Our robot cells deburr, drill, grind and mill small metal parts, and the cutting tool is carried on the robot's arm. We need a robot-mounted machining spindle with an electric drive for these cells.

1. Quantity: 500 a year.
2. Output: 2 kW at 50,000 rpm, usable from 3,000 rpm up, and 2.15 Nm for 3 s at speeds up to 22,000 rpm.
3. Tools: our ER11 collets to ISO 15488 with their M14 x 0.75 nuts, shanks up to 8 mm, tools up to 50 g. Tools are changed a few times a shift. The collet seat must run true within 1 micron.
4. Cutting forces, about 9 mm ahead of the collet nut: 152 N sideways together with 88 N of pull (our 5 mm helical cutter at full power), or 150 N of thrust in drilling.
5. Mounting: a split clamp for a 60 mm h5 cylinder, 100 mm long, with water cooling in the clamp itself. The spindle goes in rear end first, so nothing behind the clamp may exceed 60 mm, cable plug included.
6. Size and mass: at most 300 mm from collet nut to the end of the power socket, and at most 4 kg.
7. Environment: chips and coolant. IP57 with the cable plugged in. Clean, dry air at 0.3 bar is available in a 4 mm tube.
8. Supply: a three-phase converter giving up to 200 V, 9 A steady and 22 A for 3 s, with an input for a motor temperature sensor. Its cable ends in a six-contact M23 plug, 28 mm across.
9. Upkeep: no greasing rounds, and there is no oil line on the robot.
10. Cost: 1,900 euros or less to build.
11. The maker is a precision turning and grinding shop. It cannot wind motors, and there is no money for moulds or dies.

## Design

**What the cutter asks of a 60 mm cylinder**

Top speed is 5,236 rad/s, so 2 kW is 0.38 Nm. On a 5 mm cutter that is 0.38 / 0.0025 = 152 N sideways, which agrees with the brief. The 2.15 Nm peak can't be a cut with that tool, as it would mean 860 N; I treat it as torque for running up and for larger tools.

The motor could sit beside the spindle and drive it by belt. Both would then share a 60 mm circle, which leaves the motor about 30 mm. Torque goes with diameter squared, so it would give (30/53)² = 0.32 of what a 53 mm stator of the same length gives. I put the rotor on the tool shaft instead.

The shop can't wind, so I buy a frameless, potted motor: stator 53 mm outside, 30 mm bore, 70 mm stack. At 2.15 Nm the shear in its gap is 2 x 2.15 / (π x 0.03² x 0.07) = 22 kPa, which is an overload for seconds only. A magnet rotor that fills 200 V at 22,000 rpm could generate up to 200 x 50/22 = 455 V at top speed if the converter trips. An induction rotor lets the field weaken, so I take that, with two poles to keep the frequency near 860 Hz. I estimate 7.8 A for 2 kW at top speed.

The copper end rings run at 72 m/s, where a free ring carries 8,900 x 72² = 46 MPa, close to soft copper's yield. Two titanium rings shroud them. They are also drilled for balance.

**Getting the heat out**

I estimate 240 W of motor loss. The bare barrel has 0.032 m² of surface; at 10 W/m²K and 60 K it sheds 19 W. A water jacket inside, with a 2 mm channel and 1.5 mm walls, would cut the stator to 50 mm and its torque by 11%, and the peak has nothing to spare. The clamp is already cooled, so the stator is bonded straight into the barrel, behind a 3.5 mm wall.

The barrel and front carrier are stainless 430. Aluminium conducts better, but a 32 mm bearing seat would open by another 0.014 mm at 40 K, as much as the largest play I allow there. Stainless 304 conducts less and grows more than 430.

**A shaft that grows between its bearings**

The front has two 15 x 32 x 9 angular contact bearings in tandem, the rear two of 10 x 26 x 8, and the pairs are opposed. With 15 degree contact, the side force puts 152 x 201/143.5 = 213 N on the front pair. Drilling thrust adds to the preload there, 328 N in all, or 164 N a ring. A single front bearing would take all of it.

The pairs' middles are 138 mm apart. A shaft 40 K warmer than the barrel grows 0.057 mm over that length, and bearings fixed at both ends would turn this into load. So the rear pair sits in a sleeve that slides in a hardened bore, with eight springs pushing it rearward. Each spring gives 5.31 N/mm x 4.2 mm = 22.3 N, 178 N together. The cutter's 88 N of pull, with about 15 N from air pressure and rotor weight, leaves 75 N to seat the front pair.

Under the full side force, half the front balls keep their full angle if about 1.22 x 213 x tan 15° = 70 N seats the pair. Springs of 0.6 mm wire, with 15.2 N each or 122 N together, would leave only 19 N. Above about two thirds of this cut the front balls would then lose their full angle, and I estimate that the tool would give 0.02 mm more. So the wire is 0.65 mm. Friction heat rises roughly with load to the power 4/3, so this costs 65% more heat all the time. The bearings are greased for life because there is no oil line, and the front pair's speed factor is already 23.5 x 50,000 = 1.18 million. Whether the grease stands it, a run at top speed must show.

The front bearings could sit directly in the barrel. But their shoulder is 27.5 mm and the rotor is 29.5 mm, so the shaft would have to enter from the rear, and the bearings would be pressed on inside the barrel. I use a separate carrier that goes over the nose first. The bearings are then fitted and measured on the bench, and shaft, bearings and carrier slide in from the front as one unit.

**The nose**

A pneumatic drawbar would save minutes a shift, but it needs a bore through the 10 mm rear journal, a cylinder and more length. The cost aim decides: a hand-tightened ER11 nut, with 12 mm spanner flats on the shaft. At those flats the bending stress is 152 x 31 / 133 = 35 MPa, counting only a 12 mm circle with its 8.2 mm bore. Tripled for the notch at their corners, that is 105 MPa, against roughly 250 MPa that even unhardened 420 stands in rotating bending. Stiffness governs, not strength.

Rubbing lips won't last at these speeds, so the front seal is a stepped labyrinth with 0.15 mm radial gaps behind a slinger disc. Air enters at the rear cap, passes the lead slot and the motor gap, goes round the front bearings through six 2.5 mm holes, and leaves behind the slinger. The tightest ring is 9 mm² against 29 mm² in the six holes, so the holes don't throttle the air.

**Making it at 500 a year**

This quantity pays for no dies, so the made pieces, apart from the coiled springs, are cut from bar and tube. Barrel, carrier and rear support have their mating seats ground in one holding each, because the four bearings depend on them. Shaft, support and slinger are stainless 420, hardened where they wear; the sleeve is case-hardened 16MnCr5. Bearing spacers are 100Cr6, ground to width in pairs. The shaft nuts are 42CrMo4, with tapped holes for trim weights. Lock ring and sleeve lid are brass, the front cap stainless 303. The rear cap is turned and milled 6061, anodised except at the faces that carry the earth. Motor, bearings, collet, receptacle, air fitting, pressure switch, seals and screws are bought.

**Leads and order of assembly**

Three 1.5 mm² phase leads and two thermistor leads leave the potting in sleeving, and lie side by side in one 19 mm slot of the rear support. The earth lead has its own screw there. All six loop inside the rear cap, so the receptacle is wired outside the closed cap.

The stator goes in from the rear and is bonded and keyed. The balanced shaft unit goes in from the front. Then come the rear support, lock ring, springs, sleeve, rear bearings and nut. The spindle now runs with both ends open and is trimmed at its two nuts. Lid, front cap, slinger, rear cap and receptacle follow. Last, the collet taper gets a final grinding pass while the shaft turns in its own bearings, which takes their runout out of the seat.

**Against the brief**

- 2 kW at 50,000 rpm: to be tested; 7.8 A estimated against 9 A. The range from 3,000 rpm is the converter's to set.
- 2.15 Nm for 3 s: to be tested. It takes the full 22 A, with no margin.
- Collets and shanks: the shaft meets this, with the standard taper and thread and an 8.2 mm bore. Standard ER11 collets end at 7 mm, so an 8 mm shank needs an oversize collet.
- Runout of 1 micron: to be tested on each spindle.
- 50 g tool: to be tested. I estimate the first critical speed near 74,000 rpm, and it must be measured with a tool in.
- Thrust of 150 N: carried statically: (150 + 178) / 2 = 164 N on each front ring counts as 0.46 x 164 = 75 N, against a static rating of about 3 kN. The bearings' rated life is to be worked out, and their heat under it at top speed is to be tested.
- 152 N sideways with 88 N of pull: not shown: 178 - 88 - 15 = 75 N seats the front pair, and 70 N is needed, but springs a tenth weak would take 18 N, and the sleeve's O-rings drag. So the springs must be matched in sets of at least 178 N, and that drag measured and counted. The price is warmer bearings. Before release, side force and pull on the tool must show whether the front balls keep their angle, and a run at top speed whether the grease stands the extra heat. If the grease fails, the 15.2 N springs fit the same pockets; if either test fails, I have to ask the buyer whether the cell can live with 0.02 mm more give.
- Clamp: met. The barrel is ground to 60 h5 and 168 mm long, and just 100 mm of it lie between the carrier's end and the rear support. The rear cap is 59.7 mm, and the plug reaches 20 mm from the axis. It clears the air fitting by only 0.3 mm.
- Length: met, 261 mm of 300.
- Mass: met by estimate, 3.2 to 3.5 kg of 4.
- IP57: to be tested, and only with the air on. Without air the labyrinth keeps out splashes and no more, which falls short. Each spindle therefore comes with a pressure switch for the air line. The instructions require the cell to be wired so that it stops the cut when the air fails and shuts off the coolant, at standstill too. Whether IP57 only with the air on is enough stays open until the buyer answers.
- Cooling: steady work needs the clamp's water, so the instructions require the cell to interlock it along with the air. The winding's steady temperature is to be tested.
- No greasing: met in layout; grease life at top speed is to be tested.
- Supply: plug, sensor and 4 mm air tube are met; the M23 contacts are rated 28 A, and a thermistor sits in the winding. The currents are to be tested, as above.
- 500 a year from this shop: met in process; nothing needs a mould or die, and the winding is bought. The machine hours for 500 are still to be worked out.
- 1,900 euros: not costed; quotes and shop hours must be added up before release. The hand collet, bought motor, catalogue bearings and lack of tooling serve it.

design.py (build123d, millimetres) builds the pieces and their assembly, and ends with product, the parts list, where each made piece names the folder of its shop programs. Its other words: bodies: what moves as one, the first standing still; joins: how the copies of a body hold; joints: a tree, each at 0 in the pose drawn; after: joints that move first; holds_by: the pair that keeps a setting, or hand, or load; cables: drawn only; order: each copy with the way it comes from, and how far; show: about six seconds of the product at work; stands: false if it is held, hung or bolted down; mounted: what a wall, door or bench holds; comes_out: pulls right out; part_of: the larger machine; in_place: wound, tied or threaded where it sits; yearly: how many are made in a year; spec: the ratings, loads, sizes and flows of such a product; drives: what moves each axis; tools: tool points with their payload; tolerances: datums, sizes and fits that matter, by piece. Part 1 of 2:

FILE: design.py
"""Robot-mounted motor spindle, type 2 kW, 50,000 rpm, ER11 collet."""

import math

from build123d import *


# The spindle lies along x, nose first; the front cap's face is x = 0. Sizes ending in _X are stations along it.
# Each piece is built about its own z axis, which points to the rear. An outline lists its corners
# from front to rear as (diameter, z) or (diameter, z, chamfer); a groove is (bottom diameter, z, width).

# ---- General
BODY_D = 60  # clamping face, h5
AXIS_Z = BODY_D / 2
EDGE = 0.3  # broken edge
LEAD = 0.5  # lead-in of seats and spigots
SLIP = 0.04  # play of a pilot, off the shaft
CLOSE, SEAT_PLAY = 0.01, 0.006  # play between faces that are ground to match, and round a bearing's outer ring
SEAT_BAND, PILOT_BAND = (-0.004, 0.002), (-0.004, 0.004)  # limits of the outer rings' seats, and of the pilots in the barrel and their bores
SLEEVE_BAND, SLEEVE_BORE_BAND = (-0.004, 0.002), (0, 0.006)  # limits of the sliding fit, which stays free when warm
IN_LINE, BARREL_IN_LINE = 0.008, 0.01  # how true a piece's seat and pilot run to each other, and the barrel's bores to the stator's seat
SHRINK, SHRINK_BAND = 0.025, 0.003  # interference on the shaft; its seats are ground, and the rotor's bore comes honed, to plus or minus this band
GAP, END_GAP = 0.15, 0.3  # labyrinth channel, radial and between faces
DOWEL_D, DOWEL_L, LONG_DOWEL_L = 2.5, 8, 12  # ISO 2338
DOWEL_SEAT, DOWEL_HOLE = 2.49, 2.8  # tight in one piece and free in the other: pilots centre, dowels only clock
CORD, THIN_CORD = 1.5, 1  # O-ring cords
SEAL_DEPTH = {CORD: 1.15, THIN_CORD: 0.75}
SEAL_WIDTH = {CORD: 2, THIN_CORD: 1.5}
SOCKET_SCREWS = {2.5: (4.5, 2.5, 2), 3: (5.5, 3, 2.5), 4: (7, 4, 3)}  # ISO 4762: head diameter, height, key
CLEARANCE = {2.5: 2.9, 3: 3.4, 4: 4.5}

# ---- Spindle bearings, 15 degrees, ceramic balls, gap seals, greased for life, two tandem pairs opposed
FRONT_BORE, FRONT_OD, FRONT_W, FRONT_BALLS = 15, 32, 9, 12  # 7002
REAR_BORE, REAR_OD, REAR_W, REAR_BALLS = 10, 26, 8, 9  # 7000
BALL_D, SHIELD_T = 4.76, 0.4
FRONT_JOURNAL_D, REAR_JOURNAL_D = FRONT_BORE + 0.005, REAR_BORE + 0.004  # middle of k5
FRONT_SEAT_D, REAR_SEAT_D = FRONT_OD + SEAT_PLAY, REAR_OD + SEAT_PLAY  # the outer rings slip in
FRONT_SPACER, REAR_SPACER = 4, 3
FRONT_ABUT_D, REAR_ABUT_D = 27.5, 21.5  # shoulders of the outer rings
FRONT_BEARING_X = 11
FRONT_SHOULDER_X = FRONT_BEARING_X + 2 * FRONT_W + FRONT_SPACER
REAR_BEARING_X = 150.5
REAR_NUT_X = REAR_BEARING_X + 2 * REAR_W + REAR_SPACER

# ---- Frameless two-pole induction motor, potted and bonded into the barrel
# 40 turns a phase in lined slots. Up to 480 Hz it has its full flux, 1.4 mWb (0.67 T in the gap, 1.6 T in the yoke); with 10% more, up to 410 Hz, 22 A give 2.15 N m for 3 s.
# From 480 Hz on the voltage stays at 200 and the field weakens: at 50,000 rpm, 860 Hz, it has 0.35 T in the gap and gives 2 kW from 7.8 A.
STATOR_D, STATOR_BORE, STACK_L, STACK_X = 53, 30, 70, 52
SLOTS, SLOT_R0, SLOT_R1, SLOT_W0, SLOT_W1, SLOT_MOUTH = 12, 15.7, 20, 5, 7.3, 1.4
HEAD_D, HEAD_BORE, HEAD_L = 48, 33.5, 12
RESIN = 1.5  # solid insulation round the winding heads, which also leads their heat to the barrel
HEAD_ROOM_D, POTTING_PLAY = 51.5, 0.1
AIR_GAP = 0.25
ROTOR_D, ROTOR_BORE = STATOR_BORE - 2 * AIR_GAP, 19
BARS, BAR_D, BAR_R = 16, 2.6, 12.3
BAR_SLIT = 0.6  # opens each slot to the air gap, so that no iron carries the flux past its bar
END_RING_D, END_RING_BORE, END_RING_L = 27.4, 20.5, 4.5
THERMISTOR_D, THERMISTOR_L = 3, 7
PHASE_WIRE, SENSOR_WIRE, SENSOR_SIDES = 2.1, 1, (0.6, -0.6)  # over the PTFE of 1.5 and 0.25 mm2
KEY_W, KEY_L, KEY_X, KEY_ANGLE = 2, 25, 115, 180  # one key lies in stack, barrel and rear support

# ---- Front cap; sealing air comes through the motor's gap and the carrier, and leaves behind the slinger
CAP_RIM, COLLAR_D, COLLAR_H = 4.9, 30, 3
FRONT_SCREWS, FRONT_SCREW_R, FRONT_SCREW_TURN = 6, 25, 30
FRONT_SCREW_D, FRONT_SCREW_L, FRONT_SINK_D, FRONT_SINK = 4, 16, 8, 4.1
FLANGE_D, CARRIER_X = 57, 7  # recess for cap and carrier
HUB_D, HUB_L, THROAT_D, CHAMBER_D, CHAMBER_X = 24, 2, 19, 28, 4  # steps of the labyrinth
AIR_WAYS, AIR_SLOT_W = 6, 4  # sealing air crosses the bearing spigot
CAP_DOWEL_DEPTH = 3
CAP_END_X = FRONT_BEARING_X + 0.02  # nips the outer rings; the front spacers are ground to set this
CAP_OUTSIDE = [(COLLAR_D, -COLLAR_H, EDGE), (COLLAR_D, 0), (BODY_D, 0, 0.4), (BODY_D, CAP_RIM, 0.2), (FLANGE_D - 0.2, CAP_RIM),
               (FLANGE_D - 0.2, CARRIER_X, LEAD), (FRONT_OD - SLIP, CARRIER_X), (FRONT_OD - SLIP, CAP_END_X, 0.4)]
CAP_INSIDE = [(HUB_D + 2 * GAP, -COLLAR_H, EDGE), (HUB_D + 2 * GAP, HUB_L - COLLAR_H), (THROAT_D + 2 * GAP, HUB_L - COLLAR_H, EDGE),
              (THROAT_D + 2 * GAP, CHAMBER_X, EDGE), (CHAMBER_D, CHAMBER_X), (CHAMBER_D, CAP_END_X, EDGE)]

# ---- Front carrier: the cap clamps the outer rings against its shoulder
CARRIER_D, CARRIER_L, CARRIER_FLANGE = 43, 30, 5
CARRIER_SCREWS, CARRIER_SCREW_TURN, CARRIER_SCREW_D, CARRIER_SCREW_L = 3, 60, 2.5, 8
CARRIER_SINK_D, CARRIER_SINK = 5, 2.7
BYPASS_D, BYPASS_R = 2.5, 18.4  # sealing air goes round the bearings
SHAFT_COLLAR_D = 22
CARRIER_THROAT_D = SHAFT_COLLAR_D + 0.4  # keeps that air from blowing through them
CARRIER_SEAT = FRONT_SHOULDER_X - CARRIER_X
CARRIER_OUTSIDE = [(FLANGE_D - 0.2, 0, EDGE), (FLANGE_D - 0.2, CARRIER_FLANGE, LEAD), (CARRIER_D - CLOSE, CARRIER_FLANGE), (CARRIER_D - CLOSE, CARRIER_L, LEAD)]
CARRIER_INSIDE = [(CARRIER_D, 0), (CARRIER_D, SEAL_DEPTH[CORD]), (FRONT_SEAT_D, SEAL_DEPTH[CORD], 0.4), (FRONT_SEAT_D, CARRIER_SEAT),
                  (FRONT_ABUT_D, CARRIER_SEAT, EDGE), (FRONT_ABUT_D, CARRIER_SEAT + 1), (CARRIER_THROAT_D, CARRIER_SEAT + 1, 0.2), (CARRIER_THROAT_D, CARRIER_L, LEAD)]
CARRIER_SEAL = (CARRIER_D - 2 * SEAL_DEPTH[THIN_CORD], 9, SEAL_WIDTH[THIN_CORD])
CARRIER_RELIEF = (CARRIER_D - 0.6, CARRIER_FLANGE, 1.5)
CARRIER_SEAT_RELIEF = (FRONT_OD + 0.5, CARRIER_SEAT - 1.5, 1.5)

# ---- Barrel: the heat of motor and bearings goes through its wall into the robot's cooled clamp, which grips from the carrier to the rear support
# Barrel, carrier, support and shaft are of chromium steels. They conduct well, and grow only a little less than stacks and bearings, so the fits hold when warm.
BARREL_X, BARREL_L = 5, 168
HEAD_ROOM_X, SUPPORT_X, LOCK_X, REAR_CAP_X = 38, 137, 162, 168
STATOR_SEAT_D = STATOR_D + SLIP  # room for the adhesive; a shrunk stator would swell the clamping face
SUPPORT_D, LOCK_D, LOCK_PITCH, MOUTH_D = 55.4, 57, 1, 57.5
BARREL_RECESS = CARRIER_X + CARRIER_FLANGE - BARREL_X
STATOR_SHOULDER, SUPPORT_SHOULDER = STACK_X - BARREL_X, SUPPORT_X - BARREL_X
FRONT_TAP_DEPTH, CARRIER_TAP_DEPTH, BARREL_DOWEL_DEPTH = 11, 7.5, 5
KEYWAY_R = (STATOR_D + KEY_W) / 2 + 0.1
STATOR_RELIEF = (STATOR_D + 0.6, STATOR_SHOULDER, 2)
KEYWAY_RELIEF = (2 * KEYWAY_R + 0.2, KEY_X - BARREL_X - 2.5, 2)
SUPPORT_SEAT_RELIEF = (SUPPORT_D + 0.5, SUPPORT_SHOULDER, 2)
LOCK_RELIEF = (LOCK_D + 0.3, LOCK_X - BARREL_X - 2.5, 2.5)
SUPPORT_SEAT_END = LOCK_RELIEF[1] - LEAD
BARREL_OUTSIDE = [(BODY_D, 0, 0.2), (BODY_D, BARREL_L, EDGE)]
BARREL_INSIDE = [(FLANGE_D, 0, EDGE), (FLANGE_D, BARREL_RECESS), (CARRIER_D, BARREL_RECESS, LEAD), (CARRIER_D, HEAD_ROOM_X - BARREL_X, EDGE),
                 (HEAD_ROOM_D, HEAD_ROOM_X - BARREL_X), (HEAD_ROOM_D, STATOR_SHOULDER, EDGE), (STATOR_SEAT_D, STATOR_SHOULDER),
                 (STATOR_SEAT_D, SUPPORT_SHOULDER, EDGE), (SUPPORT_D, SUPPORT_SHOULDER), (SUPPORT_D, SUPPORT_SEAT_END), (LOCK_D - LOCK_PITCH, LOCK_RELIEF[1]),
                 (LOCK_D, LOCK_RELIEF[1]), (LOCK_D, REAR_CAP_X - BARREL_X), (MOUTH_D, REAR_CAP_X - BARREL_X), (MOUTH_D, BARREL_L, LEAD)]

# ---- Rear pattern, shared by stator, support and cap; angles count from the connector
REAR_TURN = -20
CONNECTOR_R = 6  # leaves room for a plug of 28 beside the air fitting
AIR_R, AIR_ANGLE = 22, 46
REAR_SCREW_R, REAR_SCREW_ANGLES, REAR_SCREW_D, REAR_SCREW_L = 21, (72, 180, -72), 3, 40
REAR_DOWEL_R, REAR_DOWEL_ANGLE = 21, 105
LEAD_R, LEAD_PITCH = 21, 4.2  # thermistor, U, V and W lie side by side
LEAD_SLOT_W, LEAD_SLOT_FLOOR, LEAD_SLOT_R = 19, 18.5, 1  # one open slot takes them, and the sealing air
SLEEVING_D, SLEEVING_BORE, SLEEVING_X, SLEEVING_L = 4, 3, 134.5, 35  # one end is potted in
LOBE_R, LOBE_ANGLE, LOBE_W = 20.5, 39, 11  # wiring room, with the earth screw at one end
EARTH_R, EARTH_SCREW_D, EARTH_SCREW_L = 21, 3, 6
WASHER_D, WASHER_BORE, WASHER_T, WASHER_TEETH = 6, 3.2, 0.4, 9  # DIN 6798 A, pressed flat

# ---- Rear support; the springs push the sleeve rearward, which draws the shaft against the front pair
SUPPORT_FLOOR, SUPPORT_L = 9, REAR_CAP_X - SUPPORT_X
BOSS_D, SUPPORT_BORE, SLEEVE_D = 49, 19, 33
SLEEVE_X = SUPPORT_X + SUPPORT_FLOOR + END_GAP
SPRINGS, SPRING_R, SPRING_TURN, POCKET_D, POCKET_DEPTH = 8, 13.5, 22.5, 4.7, 7
# A preload of 178 N outweighs the cutter's pull, and leaves enough to hold the front balls at their angle under its side force; the sleeve's stop catches a harder pull
SPRING_D, SPRING_WIRE, SPRING_COILS, SPRING_FREE = 4.5, 0.65, 6, 11.5
SPRING_X = SUPPORT_X + SUPPORT_FLOOR - POCKET_DEPTH
SPRING_L = SLEEVE_X - SPRING_X
GUIDE_R, GUIDE_SUNK, GUIDE_HOLE_DEPTH = 13, 5.5, 3
NOTCH_W, NOTCH_R, NOTCH_DEPTH = KEY_W + 0.2, 24.5, KEY_X + KEY_L - SUPPORT_X + LEAD  # takes the key's end
REAR_TAP_DEPTH, EARTH_TAP_DEPTH, REAR_DOWEL_SUNK = 8.5, 7, 5
SUPPORT_OUTSIDE = [(SUPPORT_D - CLOSE, 0, EDGE), (SUPPORT_D - CLOSE, LOCK_X - SUPPORT_X, EDGE), (BOSS_D, LOCK_X - SUPPORT_X, LEAD), (BOSS_D, SUPPORT_L, EDGE)]
SUPPORT_INSIDE = [(SUPPORT_BORE, 0, EDGE), (SUPPORT_BORE, SUPPORT_FLOOR, EDGE), (SLEEVE_D, SUPPORT_FLOOR), (SLEEVE_D, SUPPORT_L - 1.2), (SLEEVE_D + 1, SUPPORT_L)]
SUPPORT_RELIEF = (SLEEVE_D + 0.5, SUPPORT_FLOOR, 1.5)
LOCK_L, LOCK_SLOTS, LOCK_SLOT_W, LOCK_SLOT_DEPTH = 5.5, 4, 4, 1.5
LOCK_OUTSIDE = [(LOCK_D, 0, 0.7), (LOCK_D, LOCK_L, 0.7)]
LOCK_INSIDE = [(BOSS_D + 0.4, 0, LEAD), (BOSS_D + 0.4, LOCK_L, EDGE)]

# ---- Sliding sleeve: it floats in the support's hardened bore on two O-rings, which centre it, damp it and keep its grease in
# Its lid clamps the rear outer rings and keeps the leads off the shaft's end; two flats beyond the barrel hold it against the lid's spanner.
SLEEVE_WALL, SLEEVE_L = REAR_BEARING_X - SLEEVE_X, 177 - SLEEVE_X
SLEEVE_AF, SLEEVE_FLATS = 30, 3.5
SLEEVE_SEALS = [(SLEEVE_D - 1.7 * THIN_CORD, z, SEAL_WIDTH[THIN_CORD]) for z in (2.5, 18)]  # squeezed 15%, so that they slide lightly
LID_THREAD, LID_PITCH, LID_LIP, LID_L, LID_D, LID_AF = 27, 0.5, 1, 12, 26, 24
LID_BORE, LID_DEPTH = 20.5, 10.5
LID_FLANGE = SLEEVE_X + SLEEVE_L - REAR_NUT_X
SLEEVE_RELIEF = (REAR_OD + 0.5, SLEEVE_WALL, 1.5)
SLEEVE_THREAD_RELIEF = (LID_THREAD + 0.3, REAR_NUT_X - SLEEVE_X - 0.7, 1.5)
SLEEVE_OUTSIDE = [(SLEEVE_D - CLOSE, 0, 0.4), (SLEEVE_D - CLOSE, SLEEVE_L, EDGE)]
SLEEVE_INSIDE = [(REAR_ABUT_D, 0, EDGE), (REAR_ABUT_D, SLEEVE_WALL, EDGE), (REAR_SEAT_D, SLEEVE_WALL), (REAR_SEAT_D, SLEEVE_THREAD_RELIEF[1] - LEAD),
                 (REAR_OD + LEAD, SLEEVE_THREAD_RELIEF[1]), (LID_THREAD, SLEEVE_THREAD_RELIEF[1]), (LID_THREAD, SLEEVE_L, 0.2)]
LID_OUTSIDE = [(REAR_OD - 0.2, 0, 0.2), (REAR_OD - 0.2, LID_LIP), (LID_THREAD, LID_LIP, 0.4), (LID_THREAD, LID_FLANGE - LEAD), (LID_D, LID_FLANGE), (LID_D, LID_L, LEAD)]
LID_INSIDE = [(REAR_ABUT_D + 1, 0, 0.2), (REAR_ABUT_D + 1, 1.5), (LID_BORE, 1.5, EDGE), (LID_BORE, LID_DEPTH)]

# ---- Rear cap
BODY_L, REAR_CAP_D, SEAM = 205, 59.7, 0.2
REAR_CAP_L = BODY_L - REAR_CAP_X
REAR_SPIGOT = BARREL_X + BARREL_L + SEAM - REAR_CAP_X
ROOM_D, ROOM_DEPTH = 35, 28
REAR_SINK_D, REAR_SINK = 8, 4.2
SCREW_SEAL_D, SCREW_SEAL_BORE, SCREW_SEAL_T = 7.5, 3.1, 1  # a bonded seal under each head; its lip keeps it on the screw
CONNECTOR_HOLE, FLANGE_TAP_DEPTH = 20, 7  # the leads come out here to be wired
AIR_THREAD, AIR_TAP_DEPTH, AIR_D = 5, 5.5, 2.5  # M5 port
REAR_CAP_OUTSIDE = [(MOUTH_D - 0.05, 0, LEAD), (MOUTH_D - 0.05, REAR_SPIGOT), (REAR_CAP_D, REAR_SPIGOT, EDGE), (REAR_CAP_D, REAR_CAP_L, 0.6)]
REAR_CAP_SEAL = (MOUTH_D - 2 * SEAL_DEPTH[CORD], 1.8, SEAL_WIDTH[CORD])

# ---- Shaft; the nose is an ER11 chuck to ISO 15488: mouth 11, half angle 8 degrees, M14 x 0.75
NOSE_X, NOSE_D, NOSE_PITCH, TAPER_MOUTH, TAPER_ANGLE = -22.5, 14, 0.75, 11, 8
TOOL_BORE, TOOL_BORE_END_X = 8.2, 2  # passes the largest shank
TAPER_END_X = NOSE_X + (TAPER_MOUTH - TOOL_BORE) / 2 / math.tan(math.radians(TAPER_ANGLE))
FLATS_AF, FLATS_X, FLATS_W, SHAFT_TURN = 12, -11, 3.5, -70
SLINGER_T, SLINGER_STEP, SLINGER_FACE_D, SLINGER_BORE = 3, 1.2, 29, 14.2
SLINGER_RIM, SLINGER_NECK_D = 2.4, 27  # a puller grips behind the rim; a nut on the nose draws it on
SLINGER_X = -COLLAR_H - END_GAP - SLINGER_T
FRONT_NUT_X = SLINGER_X + SLINGER_T + HUB_L
FRONT_NUT_PITCH, REAR_NUT_PITCH = 0.5, 0.75
FRONT_THREAD_X, SHAFT_END_X = -1, 179
FRONT_PILOT, REAR_PILOT = 3, 2.5  # the journals run on past the bearings and centre the nuts
BALANCE_D, BALANCE_WEB = 29.2, 6
CAGE_ROOM = 0.3  # at each end of the cage, which grows when warm
BALANCE_L = BALANCE_WEB + CAGE_ROOM + END_RING_L  # the lip shrouds the cage's end ring and bears on the stack
BALANCE_BORES = {"Balance ring": ROTOR_BORE + 1, "Rear balance ring": ROTOR_BORE - 1}  # each part passes freely to a step of its own
ROTOR_STOP_X, ROTOR_END_X = STACK_X - BALANCE_L, STACK_X + STACK_L + BALANCE_L
SEAT_CONE = 1.5  # leads from one step to the next
SHAFT_TAIL_D, REAR_SHOULDER_D = 17, 14
NOSE_RELIEF = (NOSE_D - 1.2, -14, 1.7)
FRONT_THREAD_RELIEF = (FRONT_BORE - 0.8, FRONT_BEARING_X - FRONT_PILOT - 1.5, 1.5)
REAR_THREAD_RELIEF = (REAR_BORE - 1.2, REAR_NUT_X + REAR_PILOT - 0.3, 1.7)
FRONT_GRIND_RELIEF = (FRONT_BORE - 0.5, FRONT_SHOULDER_X - 1.5, 1.5)
RING_GRIND_RELIEF = (BALANCE_BORES["Balance ring"] - 0.5, ROTOR_STOP_X, 1)
REAR_GRIND_RELIEF = (REAR_BORE - 0.5, REAR_BEARING_X, 1.5)
SLINGER_SEAT = (SLINGER_BORE + SHRINK, SLINGER_X + LEAD, FRONT_THREAD_X)  # diameter, from, to
SHRINK_SEATS = [(BALANCE_BORES["Balance ring"] + SHRINK, ROTOR_STOP_X, ROTOR_STOP_X + BALANCE_WEB),
                (ROTOR_BORE + SHRINK, ROTOR_STOP_X + BALANCE_WEB + SEAT_CONE, STACK_X + STACK_L + 1),
                (BALANCE_BORES["Rear balance ring"] + SHRINK, STACK_X + STACK_L + 1 + SEAT_CONE, ROTOR_END_X)]
FRONT_JOURNAL_X, REAR_JOURNAL_END_X = FRONT_BEARING_X - FRONT_PILOT - 0.8, REAR_NUT_X + REAR_PILOT + 0.5
SHAFT_OUTSIDE = [(NOSE_D, NOSE_X, LEAD), (NOSE_D, SLINGER_X), *[(SLINGER_SEAT[0], x) for x in SLINGER_SEAT[1:]],
                 (FRONT_BORE, FRONT_THREAD_X + 0.4), (FRONT_BORE, FRONT_JOURNAL_X), (FRONT_JOURNAL_D, FRONT_JOURNAL_X), (FRONT_JOURNAL_D, FRONT_SHOULDER_X),
                 (SHAFT_COLLAR_D, FRONT_SHOULDER_X, 0.8), (SHAFT_COLLAR_D, ROTOR_STOP_X, 0.2), *[(d, x) for d, *ends in SHRINK_SEATS for x in ends],
                 (SHAFT_TAIL_D, ROTOR_END_X + SEAT_CONE), (SHAFT_TAIL_D, SLEEVE_X), (REAR_SHOULDER_D, SLEEVE_X + 1.5), (REAR_SHOULDER_D, REAR_BEARING_X, EDGE),
                 (REAR_JOURNAL_D, REAR_BEARING_X), (REAR_JOURNAL_D, REAR_JOURNAL_END_X), (REAR_BORE, REAR_JOURNAL_END_X), (REAR_BORE, SHAFT_END_X, 0.6)]
SHAFT_INSIDE = [(TAPER_MOUTH, NOSE_X), (TOOL_BORE, TAPER_END_X), (TOOL_BORE, TOOL_BORE_END_X)]
CENTRE_D = 3  # 60 degree centre in the rear end

# ---- Rings and nuts on the shaft
SLINGER_L = SLINGER_T + HUB_L
SLINGER_OUTSIDE = [(SLINGER_FACE_D, 0, EDGE), (SLINGER_FACE_D, SLINGER_STEP), (COLLAR_D, SLINGER_STEP, 0.1), (COLLAR_D, SLINGER_RIM, 0.2),
                   (SLINGER_NECK_D, SLINGER_RIM), (SLINGER_NECK_D, SLINGER_T), (HUB_D, SLINGER_T), (HUB_D, SLINGER_L, EDGE)]
SLINGER_INSIDE = [(SLINGER_BORE, 0, 0.2), (SLINGER_BORE, SLINGER_L, 0.4)]
# Both nuts are trim planes of the running spindle: a tapped hole in each corner of their hexagons takes a set screw that is ground to weight
TRIM_HOLES, TRIM_D, TRIM_L, FRONT_TRIM_R, REAR_TRIM_R, REAR_TRIM_DEPTH = 6, 2, 3, 11.5, 7.5, 5.5
FRONT_NUT_L, FRONT_NUT_D, FRONT_NUT_FACE_D = FRONT_BEARING_X - FRONT_NUT_X, 27, 20
FRONT_NUT_STEP, FRONT_NUT_AF = CHAMBER_X + 1 - FRONT_NUT_X, 24  # clears the cap with the sleeve pulled to its stop
FRONT_NUT_RELIEF = (FRONT_BORE + 0.5, FRONT_NUT_L - FRONT_PILOT - 1.5, 1.5)
FRONT_NUT_OUTSIDE = [(THROAT_D, 0, 0.2), (THROAT_D, FRONT_NUT_STEP), (FRONT_NUT_D, FRONT_NUT_STEP, EDGE), (FRONT_NUT_D, FRONT_NUT_L - 1, EDGE),
                     (FRONT_NUT_FACE_D, FRONT_NUT_L - 1), (FRONT_NUT_FACE_D, FRONT_NUT_L, 0.2)]
FRONT_NUT_INSIDE = [(FRONT_BORE, 0, 0.2), (FRONT_BORE, FRONT_NUT_RELIEF[1]), (FRONT_JOURNAL_D + CLOSE, FRONT_NUT_RELIEF[1]), (FRONT_JOURNAL_D + CLOSE, FRONT_NUT_L, EDGE)]
SWIRL_GROOVES = [(THROAT_D - 1.4, z, 1) for z in (1.3, 3.1)]
REAR_NUT_D, REAR_NUT_L, REAR_NUT_AF, REAR_NUT_FLATS = 19, 9, 17, 4.5
REAR_NUT_RELIEF = (REAR_BORE + 0.5, REAR_PILOT, 1.5)
REAR_NUT_OUTSIDE = [(REAR_SHOULDER_D, 0, 0.2), (REAR_SHOULDER_D, 1), (REAR_NUT_D, 1, EDGE), (REAR_NUT_D, REAR_NUT_L, EDGE)]
REAR_NUT_INSIDE = [(REAR_JOURNAL_D + CLOSE, 0, EDGE), (REAR_JOURNAL_D + CLOSE, sum(REAR_NUT_RELIEF[1:])), (REAR_BORE, sum(REAR_NUT_RELIEF[1:])), (REAR_BORE, REAR_NUT_L, 0.2)]
BALANCE_OUTSIDE = [(BALANCE_D, 0, EDGE), (BALANCE_D, BALANCE_L)]
BALANCE_INSIDES = {name: [(bore, 0, EDGE), (bore, BALANCE_WEB, EDGE), (END_RING_D + SLIP, BALANCE_WEB), (END_RING_D + SLIP, BALANCE_L, 0.2)]
                   for name, bore in BALANCE_BORES.items()}
SPACERS = {"Front inner spacer": (FRONT_JOURNAL_D + CLOSE, 19.5, FRONT_SPACER), "Front outer spacer": (FRONT_ABUT_D, FRONT_OD - SLIP, FRONT_SPACER),
           "Rear inner spacer": (REAR_JOURNAL_D + CLOSE, REAR_SHOULDER_D, REAR_SPACER),
           "Rear outer spacer": (REAR_ABUT_D, REAR_OD - SLIP, REAR_SPACER)}  # bore, outside, width
SPACER_EDGE = 0.2
# An inner and an outer spacer are ground together, to one width within 0.002, so that both bearings of a pair share the preload.
FRONT_SPACER_SPARE = 0.6  # paired bearings come up to 0.25 narrow (ISO 492); the front spacers' blanks are this much wider, and are ground to the measured stack

# ---- ER11 collet and type A nut, ISO 15488
NUT_X, COLLET_X = NOSE_X - 7.3, NOSE_X - 6.7
NUT_D, NUT_L, NUT_AF, NUT_HEX_L, NUT_MOUTH, NUT_TURN = 19, 11.3, 17, 7, 8.6, -35
COLLET_L, COLLET_D, COLLET_HEAD_D, COLLET_NECK_D, COLLET_FACE_D = 18, 11.5, 11, 9.4, 8.6
COLLET_SLITS, COLLET_SLIT_W, COLLET_SLIT_L = 4, 0.3, 15  # four from each end
COLLET_CONE = (COLLET_HEAD_D - COLLET_FACE_D) / 2 / math.tan(math.radians(30))
COLLET_TAPER_Z = NOSE_X - COLLET_X - (COLLET_D - TAPER_MOUTH) / 2 / math.tan(math.radians(TAPER_ANGLE))
COLLET_NECK_Z, NUT_LIP_D = 2.8, 10.3  # the nut's lip, off centre as sold, is drawn concentric
COLLET_BITE = 0.02  # the collet is drawn closed on the tool by this much, and doesn't spring open
PIN_D, PIN_L, PIN_X = 5, 28, -38.5

# ---- M23 flange receptacle with six crimp contacts, and a push-in fitting; heights count from the rear face
CONNECTOR_H, CONNECTOR_STUB, CONNECTOR_NECK_D, COUPLING_D, CONNECTOR_BORE = 26, 3, 21, 23, 18  # coupling thread M23 x 1
CONNECTOR_FLANGE, CONNECTOR_FLANGE_T, CONNECTOR_CORNER, CONNECTOR_TURN = 26, 2.5, 3, -15
FLANGE_PITCH, FLANGE_HOLE, FLANGE_SCREW_D, FLANGE_SCREW_L = 19.8, 2.7, 2.5, 8
FLANGE_SEAL = (CONNECTOR_HOLE + 1, 0, SEAL_DEPTH[THIN_CORD])
BUTTON_D, BUTTON_H, BUTTON_KEY = 4.7, 1.4, 1.5  # ISO 7380
PLUG_SKIRT = COUPLING_D + 0.1  # bore of the plug's nut, which squeezes the ring behind the thread
PLUG_SEAL = (PLUG_SKIRT - 2 * SEAL_DEPTH[CORD], 12.1, SEAL_WIDTH[CORD])
COUPLING_END, GUIDE_BAND = 19.6, (21.6, 23.6)  # the band guides the plug's nut onto the thread
INSERT_Z0, INSERT_Z1, SHROUD_BORE, SHROUD_END = -4, 15, 17, 23  # a shroud stands between pins and shell
INSERT_RIB = (CONNECTOR_BORE + 1, 4, 2)  # holds the insert in the shell
CONTACTS, CONTACT_R, CONTACT_TURN, CONTACT_D, CONTACT_END = 6, 5.5, 30, 2, 22
CRIMP_D, CRIMP_Z0, CRIMP_Z1 = 3.2, 1, 8  # each crimp lies 5 deep in a chamber of its own
AIR_FITTING = dict(thread=AIR_THREAD, stub=4, body=8, height=18.5, tube=4, bore=AIR_D)
LUG_T, LUG_REACH, LUG_H, LUG_TURN = 0.6, 5, 6, 25

BASE = (Align.CENTER, Align.CENTER, Align.MIN)
TOP = (Align.CENTER, Align.CENTER, Align.MAX)


def polar(radius, angle):
    return radius * math.cos(math.radians(angle)), radius * math.sin(math.radians(angle))


def middle(groove):
    return groove[1] + groove[2] / 2


def ring_of(radius, count, start=0):
    return [polar(radius, start + 360 * k / count) for k in range(count)]


FRONT_SCREW_AT = ring_of(FRONT_SCREW_R, FRONT_SCREWS, FRONT_SCREW_TURN)
CARRIER_SCREW_AT = ring_of(FRONT_SCREW_R, CARRIER_SCREWS, CARRIER_SCREW_TURN)
FRONT_DOWEL_AT = (FRONT_SCREW_R, 0)
BYPASS_AT = ring_of(BYPASS_R, AIR_WAYS)
SPRING_AT = ring_of(SPRING_R, SPRINGS, SPRING_TURN)
GUIDE_AT = (GUIDE_R, 0)
LEAD_AT = [(LEAD_R, LEAD_PITCH * k) for k in (1.5, 0.5, -0.5, -1.5)]
SENSOR_AT = [(LEAD_AT[0][0] + side, LEAD_AT[0][1]) for side in SENSOR_SIDES]
REAR_SCREW_AT = [polar(REAR_SCREW_R, a) for a in REAR_SCREW_ANGLES]
REAR_DOWEL_AT = polar(REAR_DOWEL_R, REAR_DOWEL_ANGLE)
EARTH_AT = polar(EARTH_R, -LOBE_ANGLE)
AIR_AT = polar(AIR_R, AIR_ANGLE)
CONNECTOR_AT = (CONNECTOR_R, 0)
FLANGE_SCREW_AT = [(CONNECTOR_R + x, y) for x, y in ring_of(FLANGE_PITCH / math.sqrt(2), 4, 45 + CONNECTOR_TURN)]
CONTACT_AT = ring_of(CONTACT_R, CONTACTS, CONTACT_TURN)
FRONT_TRIM_AT, REAR_TRIM_AT = ring_of(FRONT_TRIM_R, TRIM_HOLES), ring_of(REAR_TRIM_R, TRIM_HOLES)


def chamfered(corners, side):
    """The points (radius, z) of an outline with its chamfers cut; side is 1 outside and -1 in a bore."""
    points = [(c[0] / 2, c[1]) for c in corners]
    around = [(points[0][0] - side, points[0][1]), *points, (points[-1][0] - side, points[-1][1])]
    out = []
    for before, here, after, corner in zip(around, points, around[2:], corners):
        if len(corner) < 3:
            out.append(here)
            continue
        for other in (before, after):
            share = corner[2] / math.dist(here, other)
            out.append((here[0] + (other[0] - here[0]) * share, here[1] + (other[1] - here[1]) * share))
    return out


def half_section(outside, inside=()):
    """The half section of a round piece, to be revolved about z."""
    bore = chamfered(inside, -1) if inside else [(0, outside[0][1]), (0, outside[-1][1])]
    with BuildSketch(Plane.XZ, mode=Mode.PRIVATE) as section:
        Polygon(*chamfered(outside, 1), *bore[::-1], align=None)
    return section.sketch


def groove_section(grooves, reach):
    """Grooves that are open toward the diameter reach, to be revolved about z."""
    with BuildSketch(Plane.XZ, mode=Mode.PRIVATE) as section:
        for bottom, z, width in grooves:
            with Locations((min(bottom, reach) / 2, z)):
                Rectangle(abs(reach - bottom) / 2, width, align=Align.MIN)
    return section.sketch


def outside_hexagon(across, z):
    """What a mill takes away round a hexagon, from z on."""
    with BuildSketch(Plane.XY.offset(z), mode=Mode.PRIVATE) as waste:
        Circle(across)
        RegularPolygon(across / 2, 6, major_radius=False, mode=Mode.SUBTRACT)
    return waste.sketch


def outside_flats(across, z, turn=0):
    """What a mill takes away beyond two flats, from z on."""
    with BuildSketch(Plane.XY.offset(z), mode=Mode.PRIVATE) as waste:
        with PolarLocations(across / 2, 2, turn):
            Rectangle(across / 2, across, align=(Align.MIN, Align.CENTER))
    return waste.sketch


def key_section(z, turn=KEY_ANGLE):
    """The room of the stator's key, from z on."""
    with BuildSketch(Plane.XY.offset(z), mode=Mode.PRIVATE) as room:
        with PolarLocations(KEYWAY_R, 1, turn):
            Rectangle(KEYWAY_R - (STATOR_D - KEY_W) / 2, KEY_W + SLIP, align=(Align.MAX, Align.CENTER))
    return room.sketch


def from_front(z, spots):
    """Hole places on a face that looks to the front."""
    return [Location((*spot, z), (180, 0, 0)) for spot in spots]


def from_rear(z, spots):
    """Hole places on a face that looks to the rear."""
    return [Location((*spot, z)) for spot in spots]


# ---- Housing

def make_barrel():
    with BuildPart() as barrel:
        revolve(half_section(BARREL_OUTSIDE, BARREL_INSIDE), Axis.Z)
        revolve(groove_section([STATOR_RELIEF, KEYWAY_RELIEF, SUPPORT_SEAT_RELIEF, LOCK_RELIEF], STATOR_D), Axis.Z, mode=Mode.SUBTRACT)
        extrude(key_section(SUPPORT_SHOULDER, KEY_ANGLE + REAR_TURN), amount=middle(KEYWAY_RELIEF) - SUPPORT_SHOULDER, mode=Mode.SUBTRACT)
        for spots, d, depth in ((FRONT_SCREW_AT, FRONT_SCREW_D, FRONT_TAP_DEPTH), (CARRIER_SCREW_AT, CARRIER_SCREW_D, CARRIER_TAP_DEPTH),
                                ([FRONT_DOWEL_AT], DOWEL_SEAT, BARREL_DOWEL_DEPTH)):
            with Locations(*from_rear(BARREL_RECESS, spots)):
                Cylinder(d / 2, depth, align=BASE, mode=Mode.SUBTRACT)
    return barrel.part


def make_front_cap():
    with BuildPart() as cap:
        revolve(half_section(CAP_OUTSIDE, CAP_INSIDE), Axis.Z)
        with Locations(*from_front(0, FRONT_SCREW_AT)):
            CounterBoreHole(CLEARANCE[FRONT_SCREW_D] / 2, FRONT_SINK_D / 2, FRONT_SINK)
        with Locations(*from_rear(CARRIER_X, [FRONT_DOWEL_AT])):
            Hole(DOWEL_HOLE / 2, CAP_DOWEL_DEPTH)
        with BuildSketch(Plane.XY.offset(CARRIER_X)):
            with PolarLocations(FRONT_OD / 2, AIR_WAYS):
                Rectangle(FRONT_OD / 2, AIR_SLOT_W)
        extrude(amount=CAP_END_X - CARRIER_X, mode=Mode.SUBTRACT)
    return cap.part


def make_front_carrier():
    with BuildPart() as carrier:
        revolve(half_section(CARRIER_OUTSIDE, CARRIER_INSIDE), Axis.Z)
        revolve(groove_section([CARRIER_SEAL, CARRIER_RELIEF], CARRIER_D), Axis.Z, mode=Mode.SUBTRACT)
        revolve(groove_section([CARRIER_SEAT_RELIEF], FRONT_OD), Axis.Z, mode=Mode.SUBTRACT)
        with Locations(*from_front(0, CARRIER_SCREW_AT)):
            CounterBoreHole(CLEARANCE[CARRIER_SCREW_D] / 2, CARRIER_SINK_D / 2, CARRIER_SINK)
        for spots, d in ((FRONT_SCREW_AT, CLEARANCE[FRONT_SCREW_D]), ([FRONT_DOWEL_AT], DOWEL_HOLE), (BYPASS_AT, BYPASS_D)):
            with Locations(*from_front(0, spots)):
                Hole(d / 2)
    return carrier.part


def make_rear_support():
    with BuildPart() as support:
        revolve(half_section(SUPPORT_OUTSIDE, SUPPORT_INSIDE), Axis.Z)
        revolve(groove_section([SUPPORT_RELIEF], SLEEVE_D), Axis.Z, mode=Mode.SUBTRACT)
        for spots, d, depth in ((SPRING_AT, POCKET_D, POCKET_DEPTH), ([GUIDE_AT], DOWEL_SEAT, GUIDE_SUNK + LEAD)):
            with Locations(*from_rear(SUPPORT_FLOOR, spots)):
                Hole(d / 2, depth)
        for spots, d, depth in ((REAR_SCREW_AT, REAR_SCREW_D, REAR_TAP_DEPTH), ([EARTH_AT], EARTH_SCREW_D, EARTH_TAP_DEPTH),
                                ([REAR_DOWEL_AT], DOWEL_SEAT, REAR_DOWEL_SUNK + LEAD)):
            with Locations(*from_rear(SUPPORT_L, spots)):
                Hole(d / 2, depth)
        with BuildSketch():
            with Locations((LEAD_SLOT_FLOOR, 0)):
                RectangleRounded(SUPPORT_D / 2, LEAD_SLOT_W, LEAD_SLOT_R, align=(Align.MIN, Align.CENTER))
        extrude(amount=SUPPORT_L, mode=Mode.SUBTRACT)
        with BuildSketch():
            SlotCenterPoint(polar(SUPPORT_D / 2, KEY_ANGLE), polar(NOTCH_R, KEY_ANGLE), NOTCH_W)
        extrude(amount=NOTCH_DEPTH, mode=Mode.SUBTRACT)
    return support.part


def make_lock_ring():
    with BuildPart() as ring:
        revolve(half_section(LOCK_OUTSIDE, LOCK_INSIDE), Axis.Z)
        with BuildSketch(Plane.XY.offset(LOCK_L)):
            with PolarLocations(LOCK_D / 2, LOCK_SLOTS):
                Rectangle(LOCK_D / 4, LOCK_SLOT_W)
        extrude(amount=-LOCK_SLOT_DEPTH, mode=Mode.SUBTRACT)
    return ring.part


def make_sliding_sleeve():
    with BuildPart() as sleeve:
        revolve(half_section(SLEEVE_OUTSIDE, SLEEVE_INSIDE), Axis.Z)
        revolve(groove_section([SLEEVE_RELIEF, SLEEVE_THREAD_RELIEF], REAR_OD), Axis.Z, mode=Mode.SUBTRACT)
        revolve(groove_section(SLEEVE_SEALS, SLEEVE_D), Axis.Z, mode=Mode.SUBTRACT)
        extrude(outside_flats(SLEEVE_AF, SLEEVE_L, 90), amount=-SLEEVE_FLATS, mode=Mode.SUBTRACT)
        with Locations(*from_front(0, [GUIDE_AT])):
            Hole(DOWEL_HOLE / 2, GUIDE_HOLE_DEPTH)
    return sleeve.part


def make_sleeve_lid():
    with BuildPart() as lid:
        revolve(half_section(LID_OUTSIDE, [*LID_INSIDE, (0, LID_DEPTH), (0, LID_L)]), Axis.Z)
        extrude(outside_hexagon(LID_AF, LID_FLANGE), amount=LID_L, mode=Mode.SUBTRACT)
    return lid.part


def make_preload_spring():
    with BuildPart() as spring:
        with BuildSketch():
            Circle(SPRING_D / 2)
            Circle(SPRING_D / 2 - SPRING_WIRE, mode=Mode.SUBTRACT)
        extrude(amount=SPRING_L)
    return spring.part


def make_rear_cap():
    with BuildPart() as cap:
        revolve(half_section(REAR_CAP_OUTSIDE), Axis.Z)
        revolve(groove_section([REAR_CAP_SEAL], BODY_D), Axis.Z, mode=Mode.SUBTRACT)
        with BuildSketch():
            Circle(ROOM_D / 2)
            with BuildLine(mode=Mode.PRIVATE):
                lobe = CenterArc((0, 0), LOBE_R, -LOBE_ANGLE, 2 * LOBE_ANGLE)
            SlotArc(lobe, LOBE_W)
        extrude(amount=ROOM_DEPTH, mode=Mode.SUBTRACT)
        with Locations(*from_rear(REAR_CAP_L, REAR_SCREW_AT)):
            CounterBoreHole(CLEARANCE[REAR_SCREW_D] / 2, REAR_SINK_D / 2, REAR_SINK)
        with Locations(*from_rear(REAR_CAP_L, [AIR_AT])):
            CounterBoreHole(AIR_D / 2, AIR_THREAD / 2, AIR_TAP_DEPTH)
        with Locations(*from_rear(REAR_CAP_L, [CONNECTOR_AT])):
            CounterSinkHole(CONNECTOR_HOLE / 2, CONNECTOR_HOLE / 2 + EDGE, REAR_CAP_L - ROOM_DEPTH, 90)
        with Locations(*from_rear(REAR_CAP_L, FLANGE_SCREW_AT)):
            Hole(FLANGE_SCREW_D / 2, FLANGE_TAP_DEPTH)
        with Locations(*from_front(0, [REAR_DOWEL_AT])):
            Hole(DOWEL_HOLE / 2, DOWEL_L - REAR_DOWEL_SUNK + 1)
    return cap.part


# ---- Shaft and what turns with it

def make_shaft():
    with BuildPart() as shaft:
        revolve(half_section(SHAFT_OUTSIDE), Axis.Z)
        revolve(half_section(SHAFT_INSIDE), Axis.Z, mode=Mode.SUBTRACT)
        reliefs = [NOSE_RELIEF, FRONT_THREAD_RELIEF, FRONT_GRIND_RELIEF, RING_GRIND_RELIEF, REAR_GRIND_RELIEF, REAR_THREAD_RELIEF]
        revolve(groove_section(reliefs, SHAFT_COLLAR_D), Axis.Z, mode=Mode.SUBTRACT)
        with Locations((0, 0, SHAFT_END_X)):
            Cone(0, CENTRE_D / 2, CENTRE_D / 2 / math.tan(math.radians(30)), align=TOP, mode=Mode.SUBTRACT)
        extrude(outside_flats(FLATS_AF, FLATS_X), amount=FLATS_W, mode=Mode.SUBTRACT)
    return shaft.part


def make_slinger():
    with BuildPart() as slinger:
        revolve(half_section(SLINGER_OUTSIDE, SLINGER_INSIDE), Axis.Z)
    return slinger.part


def make_labyrinth_nut():
    with BuildPart() as nut:
        revolve(half_section(FRONT_NUT_OUTSIDE, FRONT_NUT_INSIDE), Axis.Z)
        revolve(groove_section(SWIRL_GROOVES, HUB_D), Axis.Z, mode=Mode.SUBTRACT)
        revolve(groove_section([FRONT_NUT_RELIEF], FRONT_BORE), Axis.Z, mode=Mode.SUBTRACT)
        extrude(outside_hexagon(FRONT_NUT_AF, 0), amount=FRONT_NUT_L, mode=Mode.SUBTRACT)
        with Locations(*from_front(FRONT_NUT_STEP, FRONT_TRIM_AT)):
            Hole(TRIM_D / 2)
    return nut.part


def make_rear_nut():
    with BuildPart() as nut:
        revolve(half_section(REAR_NUT_OUTSIDE, REAR_NUT_INSIDE), Axis.Z)
        revolve(groove_section([REAR_NUT_RELIEF], REAR_BORE), Axis.Z, mode=Mode.SUBTRACT)
        extrude(outside_hexagon(REAR_NUT_AF, REAR_NUT_L), amount=-REAR_NUT_FLATS, mode=Mode.SUBTRACT)
        with Locations(*from_rear(REAR_NUT_L, REAR_TRIM_AT)):
            Hole(TRIM_D / 2, REAR_TRIM_DEPTH)
    return nut.part


def balance_ring(name):
    """Its web is drilled on the balancing machine, as each rotor needs"""
    with BuildPart() as ring:
        revolve(half_section(BALANCE_OUTSIDE, BALANCE_INSIDES[name]), Axis.Z)
    return ring.part


def make_balance_ring():
    return balance_ring("Balance ring")


def make_rear_balance_ring():
    return balance_ring("Rear balance ring")


def spacer_outlines(name):
    bore, outside, width = SPACERS[name]
    return [[(d, 0, SPACER_EDGE), (d, width, SPACER_EDGE)] for d in (outside, bore)]


def spacer_ring(name):
    with BuildPart() as spacer:
        revolve(half_section(*spacer_outlines(name)), Axis.Z)
    return spacer.part


def make_front_inner_spacer():
    return spacer_ring("Front inner spacer")


def make_front_outer_spacer():
    return spacer_ring("Front outer spacer")


def make_rear_inner_spacer():
    return spacer_ring("Rear inner spacer")


def make_rear_outer_spacer():
    return spacer_ring("Rear outer spacer")


# ---- Bought units

def slot_section():
    """The stator's twelve winding slots."""
    with BuildSketch(mode=Mode.PRIVATE) as slots:
        with PolarLocations(0, SLOTS):
            Polygon((SLOT_R0, -SLOT_W0 / 2), (SLOT_R1, -SLOT_W1 / 2), (SLOT_R1, SLOT_W1 / 2), (SLOT_R0, SLOT_W0 / 2), align=None)
    return slots.sketch

def mouth_section(bore):
    """The slots' mouths, from that diameter outward."""
    with BuildSketch(mode=Mode.PRIVATE) as mouths:
        with PolarLocations(SLOT_R0, SLOTS):
            Rectangle(SLOT_R0 - bore / 2, SLOT_MOUTH, align=(Align.MAX, Align.CENTER))
    return mouths.sketch


def head_section():
    """Both winding heads, to be revolved about z."""
    with BuildSketch(Plane.XZ, mode=Mode.PRIVATE) as heads:
        with Locations(*[((HEAD_D + HEAD_BORE) / 4, z) for z in (-HEAD_L / 2, STACK_L + HEAD_L / 2)]):
            Rectangle((HEAD_D - HEAD_BORE) / 2, HEAD_L)
        fillet(heads.vertices().group_by(Axis.Y)[0] + heads.vertices().group_by(Axis.Y)[-1], 0.5)
    return heads.sketch


def make_stator_stack():
    with BuildPart() as stack:
        revolve(half_section([(STATOR_D, 0), (STATOR_D, STACK_L)], [(STATOR_BORE, 0), (STATOR_BORE, STACK_L)]), Axis.Z)
        extrude(slot_section(), amount=STACK_L, mode=Mode.SUBTRACT)
        extrude(mouth_section(STATOR_BORE - 1), amount=STACK_L, mode=Mode.SUBTRACT)
        extrude(key_section(KEY_X - STACK_X), amount=KEY_L, mode=Mode.SUBTRACT)
    return stack.part


def make_stator_winding():
    with BuildPart() as winding:
        revolve(head_section(), Axis.Z)
        extrude(slot_section(), amount=STACK_L)
        with Locations(*from_rear(STACK_L + HEAD_L, LEAD_AT[:1])):
            Hole(THERMISTOR_D / 2 + 0.05, THERMISTOR_L)
    return winding.part


def make_stator_potting():
    bore, reach = HEAD_BORE - 2 * RESIN, HEAD_L + RESIN
    front, back, end = HEAD_ROOM_D - POTTING_PLAY, STATOR_D - POTTING_PLAY, STACK_L + reach
    with BuildPart() as potting:
        revolve(half_section([(front, -reach, LEAD), (front, 0)], [(bore, -reach, LEAD), (bore, 0)]), Axis.Z)
        extrude(mouth_section(bore + 0.2), amount=STACK_L)
        revolve(half_section([(back, STACK_L), (back, end, LEAD)], [(bore, STACK_L), (bore, end, LEAD)]), Axis.Z)
        revolve(head_section(), Axis.Z, mode=Mode.SUBTRACT)
        extrude(key_section(KEY_X - STACK_X), amount=KEY_L, mode=Mode.SUBTRACT)
        for spots, d, depth in ((LEAD_AT, SLEEVING_D + SLIP, STACK_X + end - SLEEVING_X), (LEAD_AT[1:], PHASE_WIRE + SLIP, RESIN), (SENSOR_AT, SENSOR_WIRE + SLIP, RESIN)):
            with Locations(*from_rear(end, spots)):
                Hole(d / 2, depth)
    return potting.part


def make_stator_key():
    with BuildPart() as key:
        Box(KEY_W, KEY_W, KEY_L, align=BASE)
        chamfer(key.edges(), 0.2)
    return key.part


def make_thermistor():
    with BuildPart() as bead:
        Cylinder(THERMISTOR_D / 2, THERMISTOR_L, align=BASE)
        fillet(bead.edges().filter_by(GeomType.CIRCLE), 0.5)
    return bead.part


def make_rotor_stack():
    with BuildPart() as stack:
        with BuildSketch():
            Circle(ROTOR_D / 2)
            Circle(ROTOR_BORE / 2, mode=Mode.SUBTRACT)
            with PolarLocations(BAR_R, BARS):
                Circle(BAR_D / 2, mode=Mode.SUBTRACT)
                Rectangle(STATOR_BORE / 2 - BAR_R, BAR_SLIT, align=(Align.MIN, Align.CENTER), mode=Mode.SUBTRACT)
        extrude(amount=STACK_L)
    return stack.part


def make_rotor_cage():
    with BuildPart() as cage:
        with BuildSketch(Plane.XZ) as rings:
            with Locations(*[((END_RING_D + END_RING_BORE) / 4, z) for z in (-END_RING_L / 2, STACK_L + END_RING_L / 2)]):
                Rectangle((END_RING_D - END_RING_BORE) / 2, END_RING_L)
            chamfer(rings.vertices().group_by(Axis.Y)[0] + rings.vertices().group_by(Axis.Y)[-1], LEAD)
        revolve(axis=Axis.Z)
        with PolarLocations(BAR_R, BARS):
            Cylinder(BAR_D / 2, STACK_L, align=BASE)
    return cage.part


def make_inner_ring(bore, outside, width):
    pitch = (bore + outside) / 2
    land = pitch - 0.7 * BALL_D
    with BuildPart() as ring:
        revolve(half_section([(land, 0), (land, width)], [(bore, 0, EDGE), (bore, width, EDGE)]), Axis.Z)
        with Locations((0, 0, width / 2)):
            Torus(pitch / 2, BALL_D / 2 + 0.01, mode=Mode.SUBTRACT)
    return ring.part


def make_outer_ring(bore, outside, width, balls):
    """With its balls, cage and seals as one piece, simplified. The high shoulder, which takes the thrust, is at z = width."""
    pitch = (bore + outside) / 2
    low, high = pitch + 0.9 * BALL_D, pitch + 0.65 * BALL_D
    with BuildPart() as ring:
        revolve(half_section([(outside, 0, EDGE), (outside, width, EDGE)], [(low, 0), (low, width / 2), (high, width / 2), (high, width)]), Axis.Z)
        with Locations((0, 0, width / 2)):
            Torus(pitch / 2, BALL_D / 2 - 0.1, mode=Mode.SUBTRACT)
        revolve(groove_section([(pitch - 0.4, width / 2 - 3, 6)], pitch + 1.8), Axis.Z)
        revolve(groove_section([(pitch - 0.7 * BALL_D + 2 * GAP, z, SHIELD_T) for z in (EDGE, width - EDGE - SHIELD_T)], outside - 1), Axis.Z)
        with Locations((0, 0, width / 2)):
            with PolarLocations(pitch / 2, balls, 15):
                Sphere(BALL_D / 2)
    return ring.part


def make_collet():
    tail = COLLET_D - 2 * (COLLET_L - COLLET_TAPER_Z) * math.tan(math.radians(TAPER_ANGLE))
    outside = [(COLLET_FACE_D, 0), (COLLET_HEAD_D, COLLET_CONE), (COLLET_HEAD_D, COLLET_NECK_Z), (COLLET_NECK_D, COLLET_NECK_Z),
               (COLLET_NECK_D, COLLET_TAPER_Z), (COLLET_D, COLLET_TAPER_Z), (tail, COLLET_L, EDGE)]
    with BuildPart() as collet:
        revolve(half_section(outside, [(PIN_D - COLLET_BITE, 0, EDGE), (PIN_D - COLLET_BITE, COLLET_L)]), Axis.Z)
        for z, turn in ((0, 0), (COLLET_L - COLLET_SLIT_L, 180 / COLLET_SLITS)):
            with Locations((0, 0, z)):
                with PolarLocations(COLLET_D / 3, COLLET_SLITS, turn):
                    Box(COLLET_D / 2, COLLET_SLIT_W, COLLET_SLIT_L, align=BASE, mode=Mode.SUBTRACT)
    return collet.part


def make_collet_nut():
    face = COLLET_X - NUT_X
    lip = face + COLLET_NECK_Z + 0.2
    inside = [(NUT_MOUTH, 0, EDGE), (NUT_MOUTH, face), (COLLET_HEAD_D + 0.4, face + COLLET_CONE + 0.2 / math.tan(math.radians(30))), (COLLET_HEAD_D + 0.4, lip),
              (NUT_LIP_D, lip), (NUT_LIP_D, lip + 0.5), (COLLET_D + 0.5, lip + 1.6), (NOSE_D, lip + 1.6), (NOSE_D, NUT_L, EDGE)]
    with BuildPart() as nut:
        revolve(half_section([(NUT_AF - 1.5, 0), (NUT_D, 1.2), (NUT_D, NUT_L, LEAD)], inside), Axis.Z)
        with BuildSketch():
            Circle(NUT_D)
            RegularPolygon(NUT_AF / 2, 6, major_radius=False, rotation=30, mode=Mode.SUBTRACT)
        extrude(amount=NUT_HEX_L, mode=Mode.SUBTRACT)
    return nut.part


def make_connector_shell():
    neck, stub, ring = CONNECTOR_NECK_D, CONNECTOR_HOLE - 0.2, PLUG_SEAL[1]
    outside = [(stub, -CONNECTOR_STUB, EDGE), (stub, 0), (neck, 0), (neck, ring - 1.5), (COUPLING_D, ring - 1.5, EDGE), (COUPLING_D, COUPLING_END),
               (neck, COUPLING_END + 1), (neck, GUIDE_BAND[0] - 0.4), *[(neck + 0.8, z) for z in GUIDE_BAND], (neck, GUIDE_BAND[1] + 0.4), (neck, CONNECTOR_H, LEAD)]
    with BuildPart() as shell:
        with BuildSketch():
            RectangleRounded(CONNECTOR_FLANGE, CONNECTOR_FLANGE, CONNECTOR_CORNER)
            Circle(CONNECTOR_BORE / 2, mode=Mode.SUBTRACT)
            with GridLocations(FLANGE_PITCH, FLANGE_PITCH, 2, 2):
                Circle(FLANGE_HOLE / 2, mode=Mode.SUBTRACT)
        extrude(amount=CONNECTOR_FLANGE_T)
        revolve(half_section(outside, [(CONNECTOR_BORE, -CONNECTOR_STUB), (CONNECTOR_BORE, CONNECTOR_H, EDGE)]), Axis.Z)
        revolve(groove_section([FLANGE_SEAL], FLANGE_SEAL[0] + 2 * SEAL_WIDTH[THIN_CORD]), Axis.Z, mode=Mode.SUBTRACT)
        revolve(groove_section([PLUG_SEAL], CONNECTOR_FLANGE), Axis.Z, mode=Mode.SUBTRACT)
        revolve(groove_section([INSERT_RIB], CONNECTOR_BORE), Axis.Z, mode=Mode.SUBTRACT)
    return shell.part


def make_connector_insert():
    with BuildPart() as insert:
        revolve(half_section([(CONNECTOR_BORE, INSERT_Z0, EDGE), (CONNECTOR_BORE, SHROUD_END)]), Axis.Z)
        revolve(groove_section([INSERT_RIB], CONNECTOR_BORE), Axis.Z)
        with Locations((0, 0, SHROUD_END)):
            Hole(SHROUD_BORE / 2, SHROUD_END - INSERT_Z1)
        with Locations((SHROUD_BORE / 2 - 0.3, 0, INSERT_Z1)):  # the key
            Box(1.2, 2, SHROUD_END - INSERT_Z1, align=BASE)
        with Locations(*from_front(INSERT_Z0, CONTACT_AT)):
            CounterBoreHole(CONTACT_D / 2, CRIMP_D / 2, CRIMP_Z1 - INSERT_Z0)
    return insert.part


def make_contact():
    """The clip that holds it in its chamber is left out"""
    with BuildPart() as contact:
        revolve(half_section([(CRIMP_D, CRIMP_Z0), (CRIMP_D, CRIMP_Z1), (CONTACT_D, CRIMP_Z1), (CONTACT_D, CONTACT_END, LEAD)]), Axis.Z)
    return contact.part


def make_fitting(thread, stub, body, height, tube, bore):
    """A straight push-in fitting with a release ring, tightened by a key in its bore."""
    outside = [(thread, -stub, LEAD), (thread, 0), (body, 0), (body, height - 6.6, EDGE), (body - 1.2, height - 6.6), (body - 1.2, height - 6),
               (body - 0.3, height - 6, 0.2), (body - 0.3, height - 2.6, EDGE), (tube + 1.6, height - 2.6), (tube + 1.6, height - 1.6),
               (body - 0.8, height - 1.6, 0.2), (body - 0.8, height, LEAD)]
    with BuildPart() as fitting:
        revolve(half_section(outside, [(bore, -stub), (bore, 3), (tube, 3), (tube, height, EDGE)]), Axis.Z)
        revolve(groove_section([(thread, 0, SEAL_DEPTH[THIN_CORD])], thread + 2.6 * THIN_CORD), Axis.Z, mode=Mode.SUBTRACT)
        with BuildSketch():
            RegularPolygon(bore / 2 + 0.05, 6, major_radius=False)
        extrude(amount=3, mode=Mode.SUBTRACT)
    return fitting.part


def make_earth_lug():
    with BuildPart() as lug:
        with BuildSketch():
            Circle(3)
            SlotCenterPoint((LUG_REACH / 2, 0), (LUG_REACH, 0), CRIMP_D + 0.4)
            Circle(1.6, mode=Mode.SUBTRACT)
        extrude(amount=LUG_T)
        with Locations((LUG_REACH, 0)):
            Cylinder(CRIMP_D / 2, LUG_H, align=BASE)
    return lug.part


def make_lock_washer():
    with BuildPart() as washer:
        with BuildSketch():
            Circle(WASHER_D / 2)
            Circle(WASHER_BORE / 2, mode=Mode.SUBTRACT)
            with PolarLocations(WASHER_D / 2, WASHER_TEETH):
                Rectangle(1.2, 0.3, mode=Mode.SUBTRACT)
        extrude(amount=WASHER_T)
    return washer.part


def make_lead_sleeving():
    with BuildPart() as sleeving:
        with BuildSketch():
            Circle(SLEEVING_D / 2)
            Circle(SLEEVING_BORE / 2, mode=Mode.SUBTRACT)
        extrude(amount=SLEEVING_L)
    return sleeving.part


def make_screw_seal():
    """A steel ring and its rubber lip as one piece"""
    with BuildPart() as seal:
        with BuildSketch():
            Circle(SCREW_SEAL_D / 2)
            Circle(SCREW_SEAL_BORE / 2, mode=Mode.SUBTRACT)
        extrude(amount=SCREW_SEAL_T)
    return seal.part
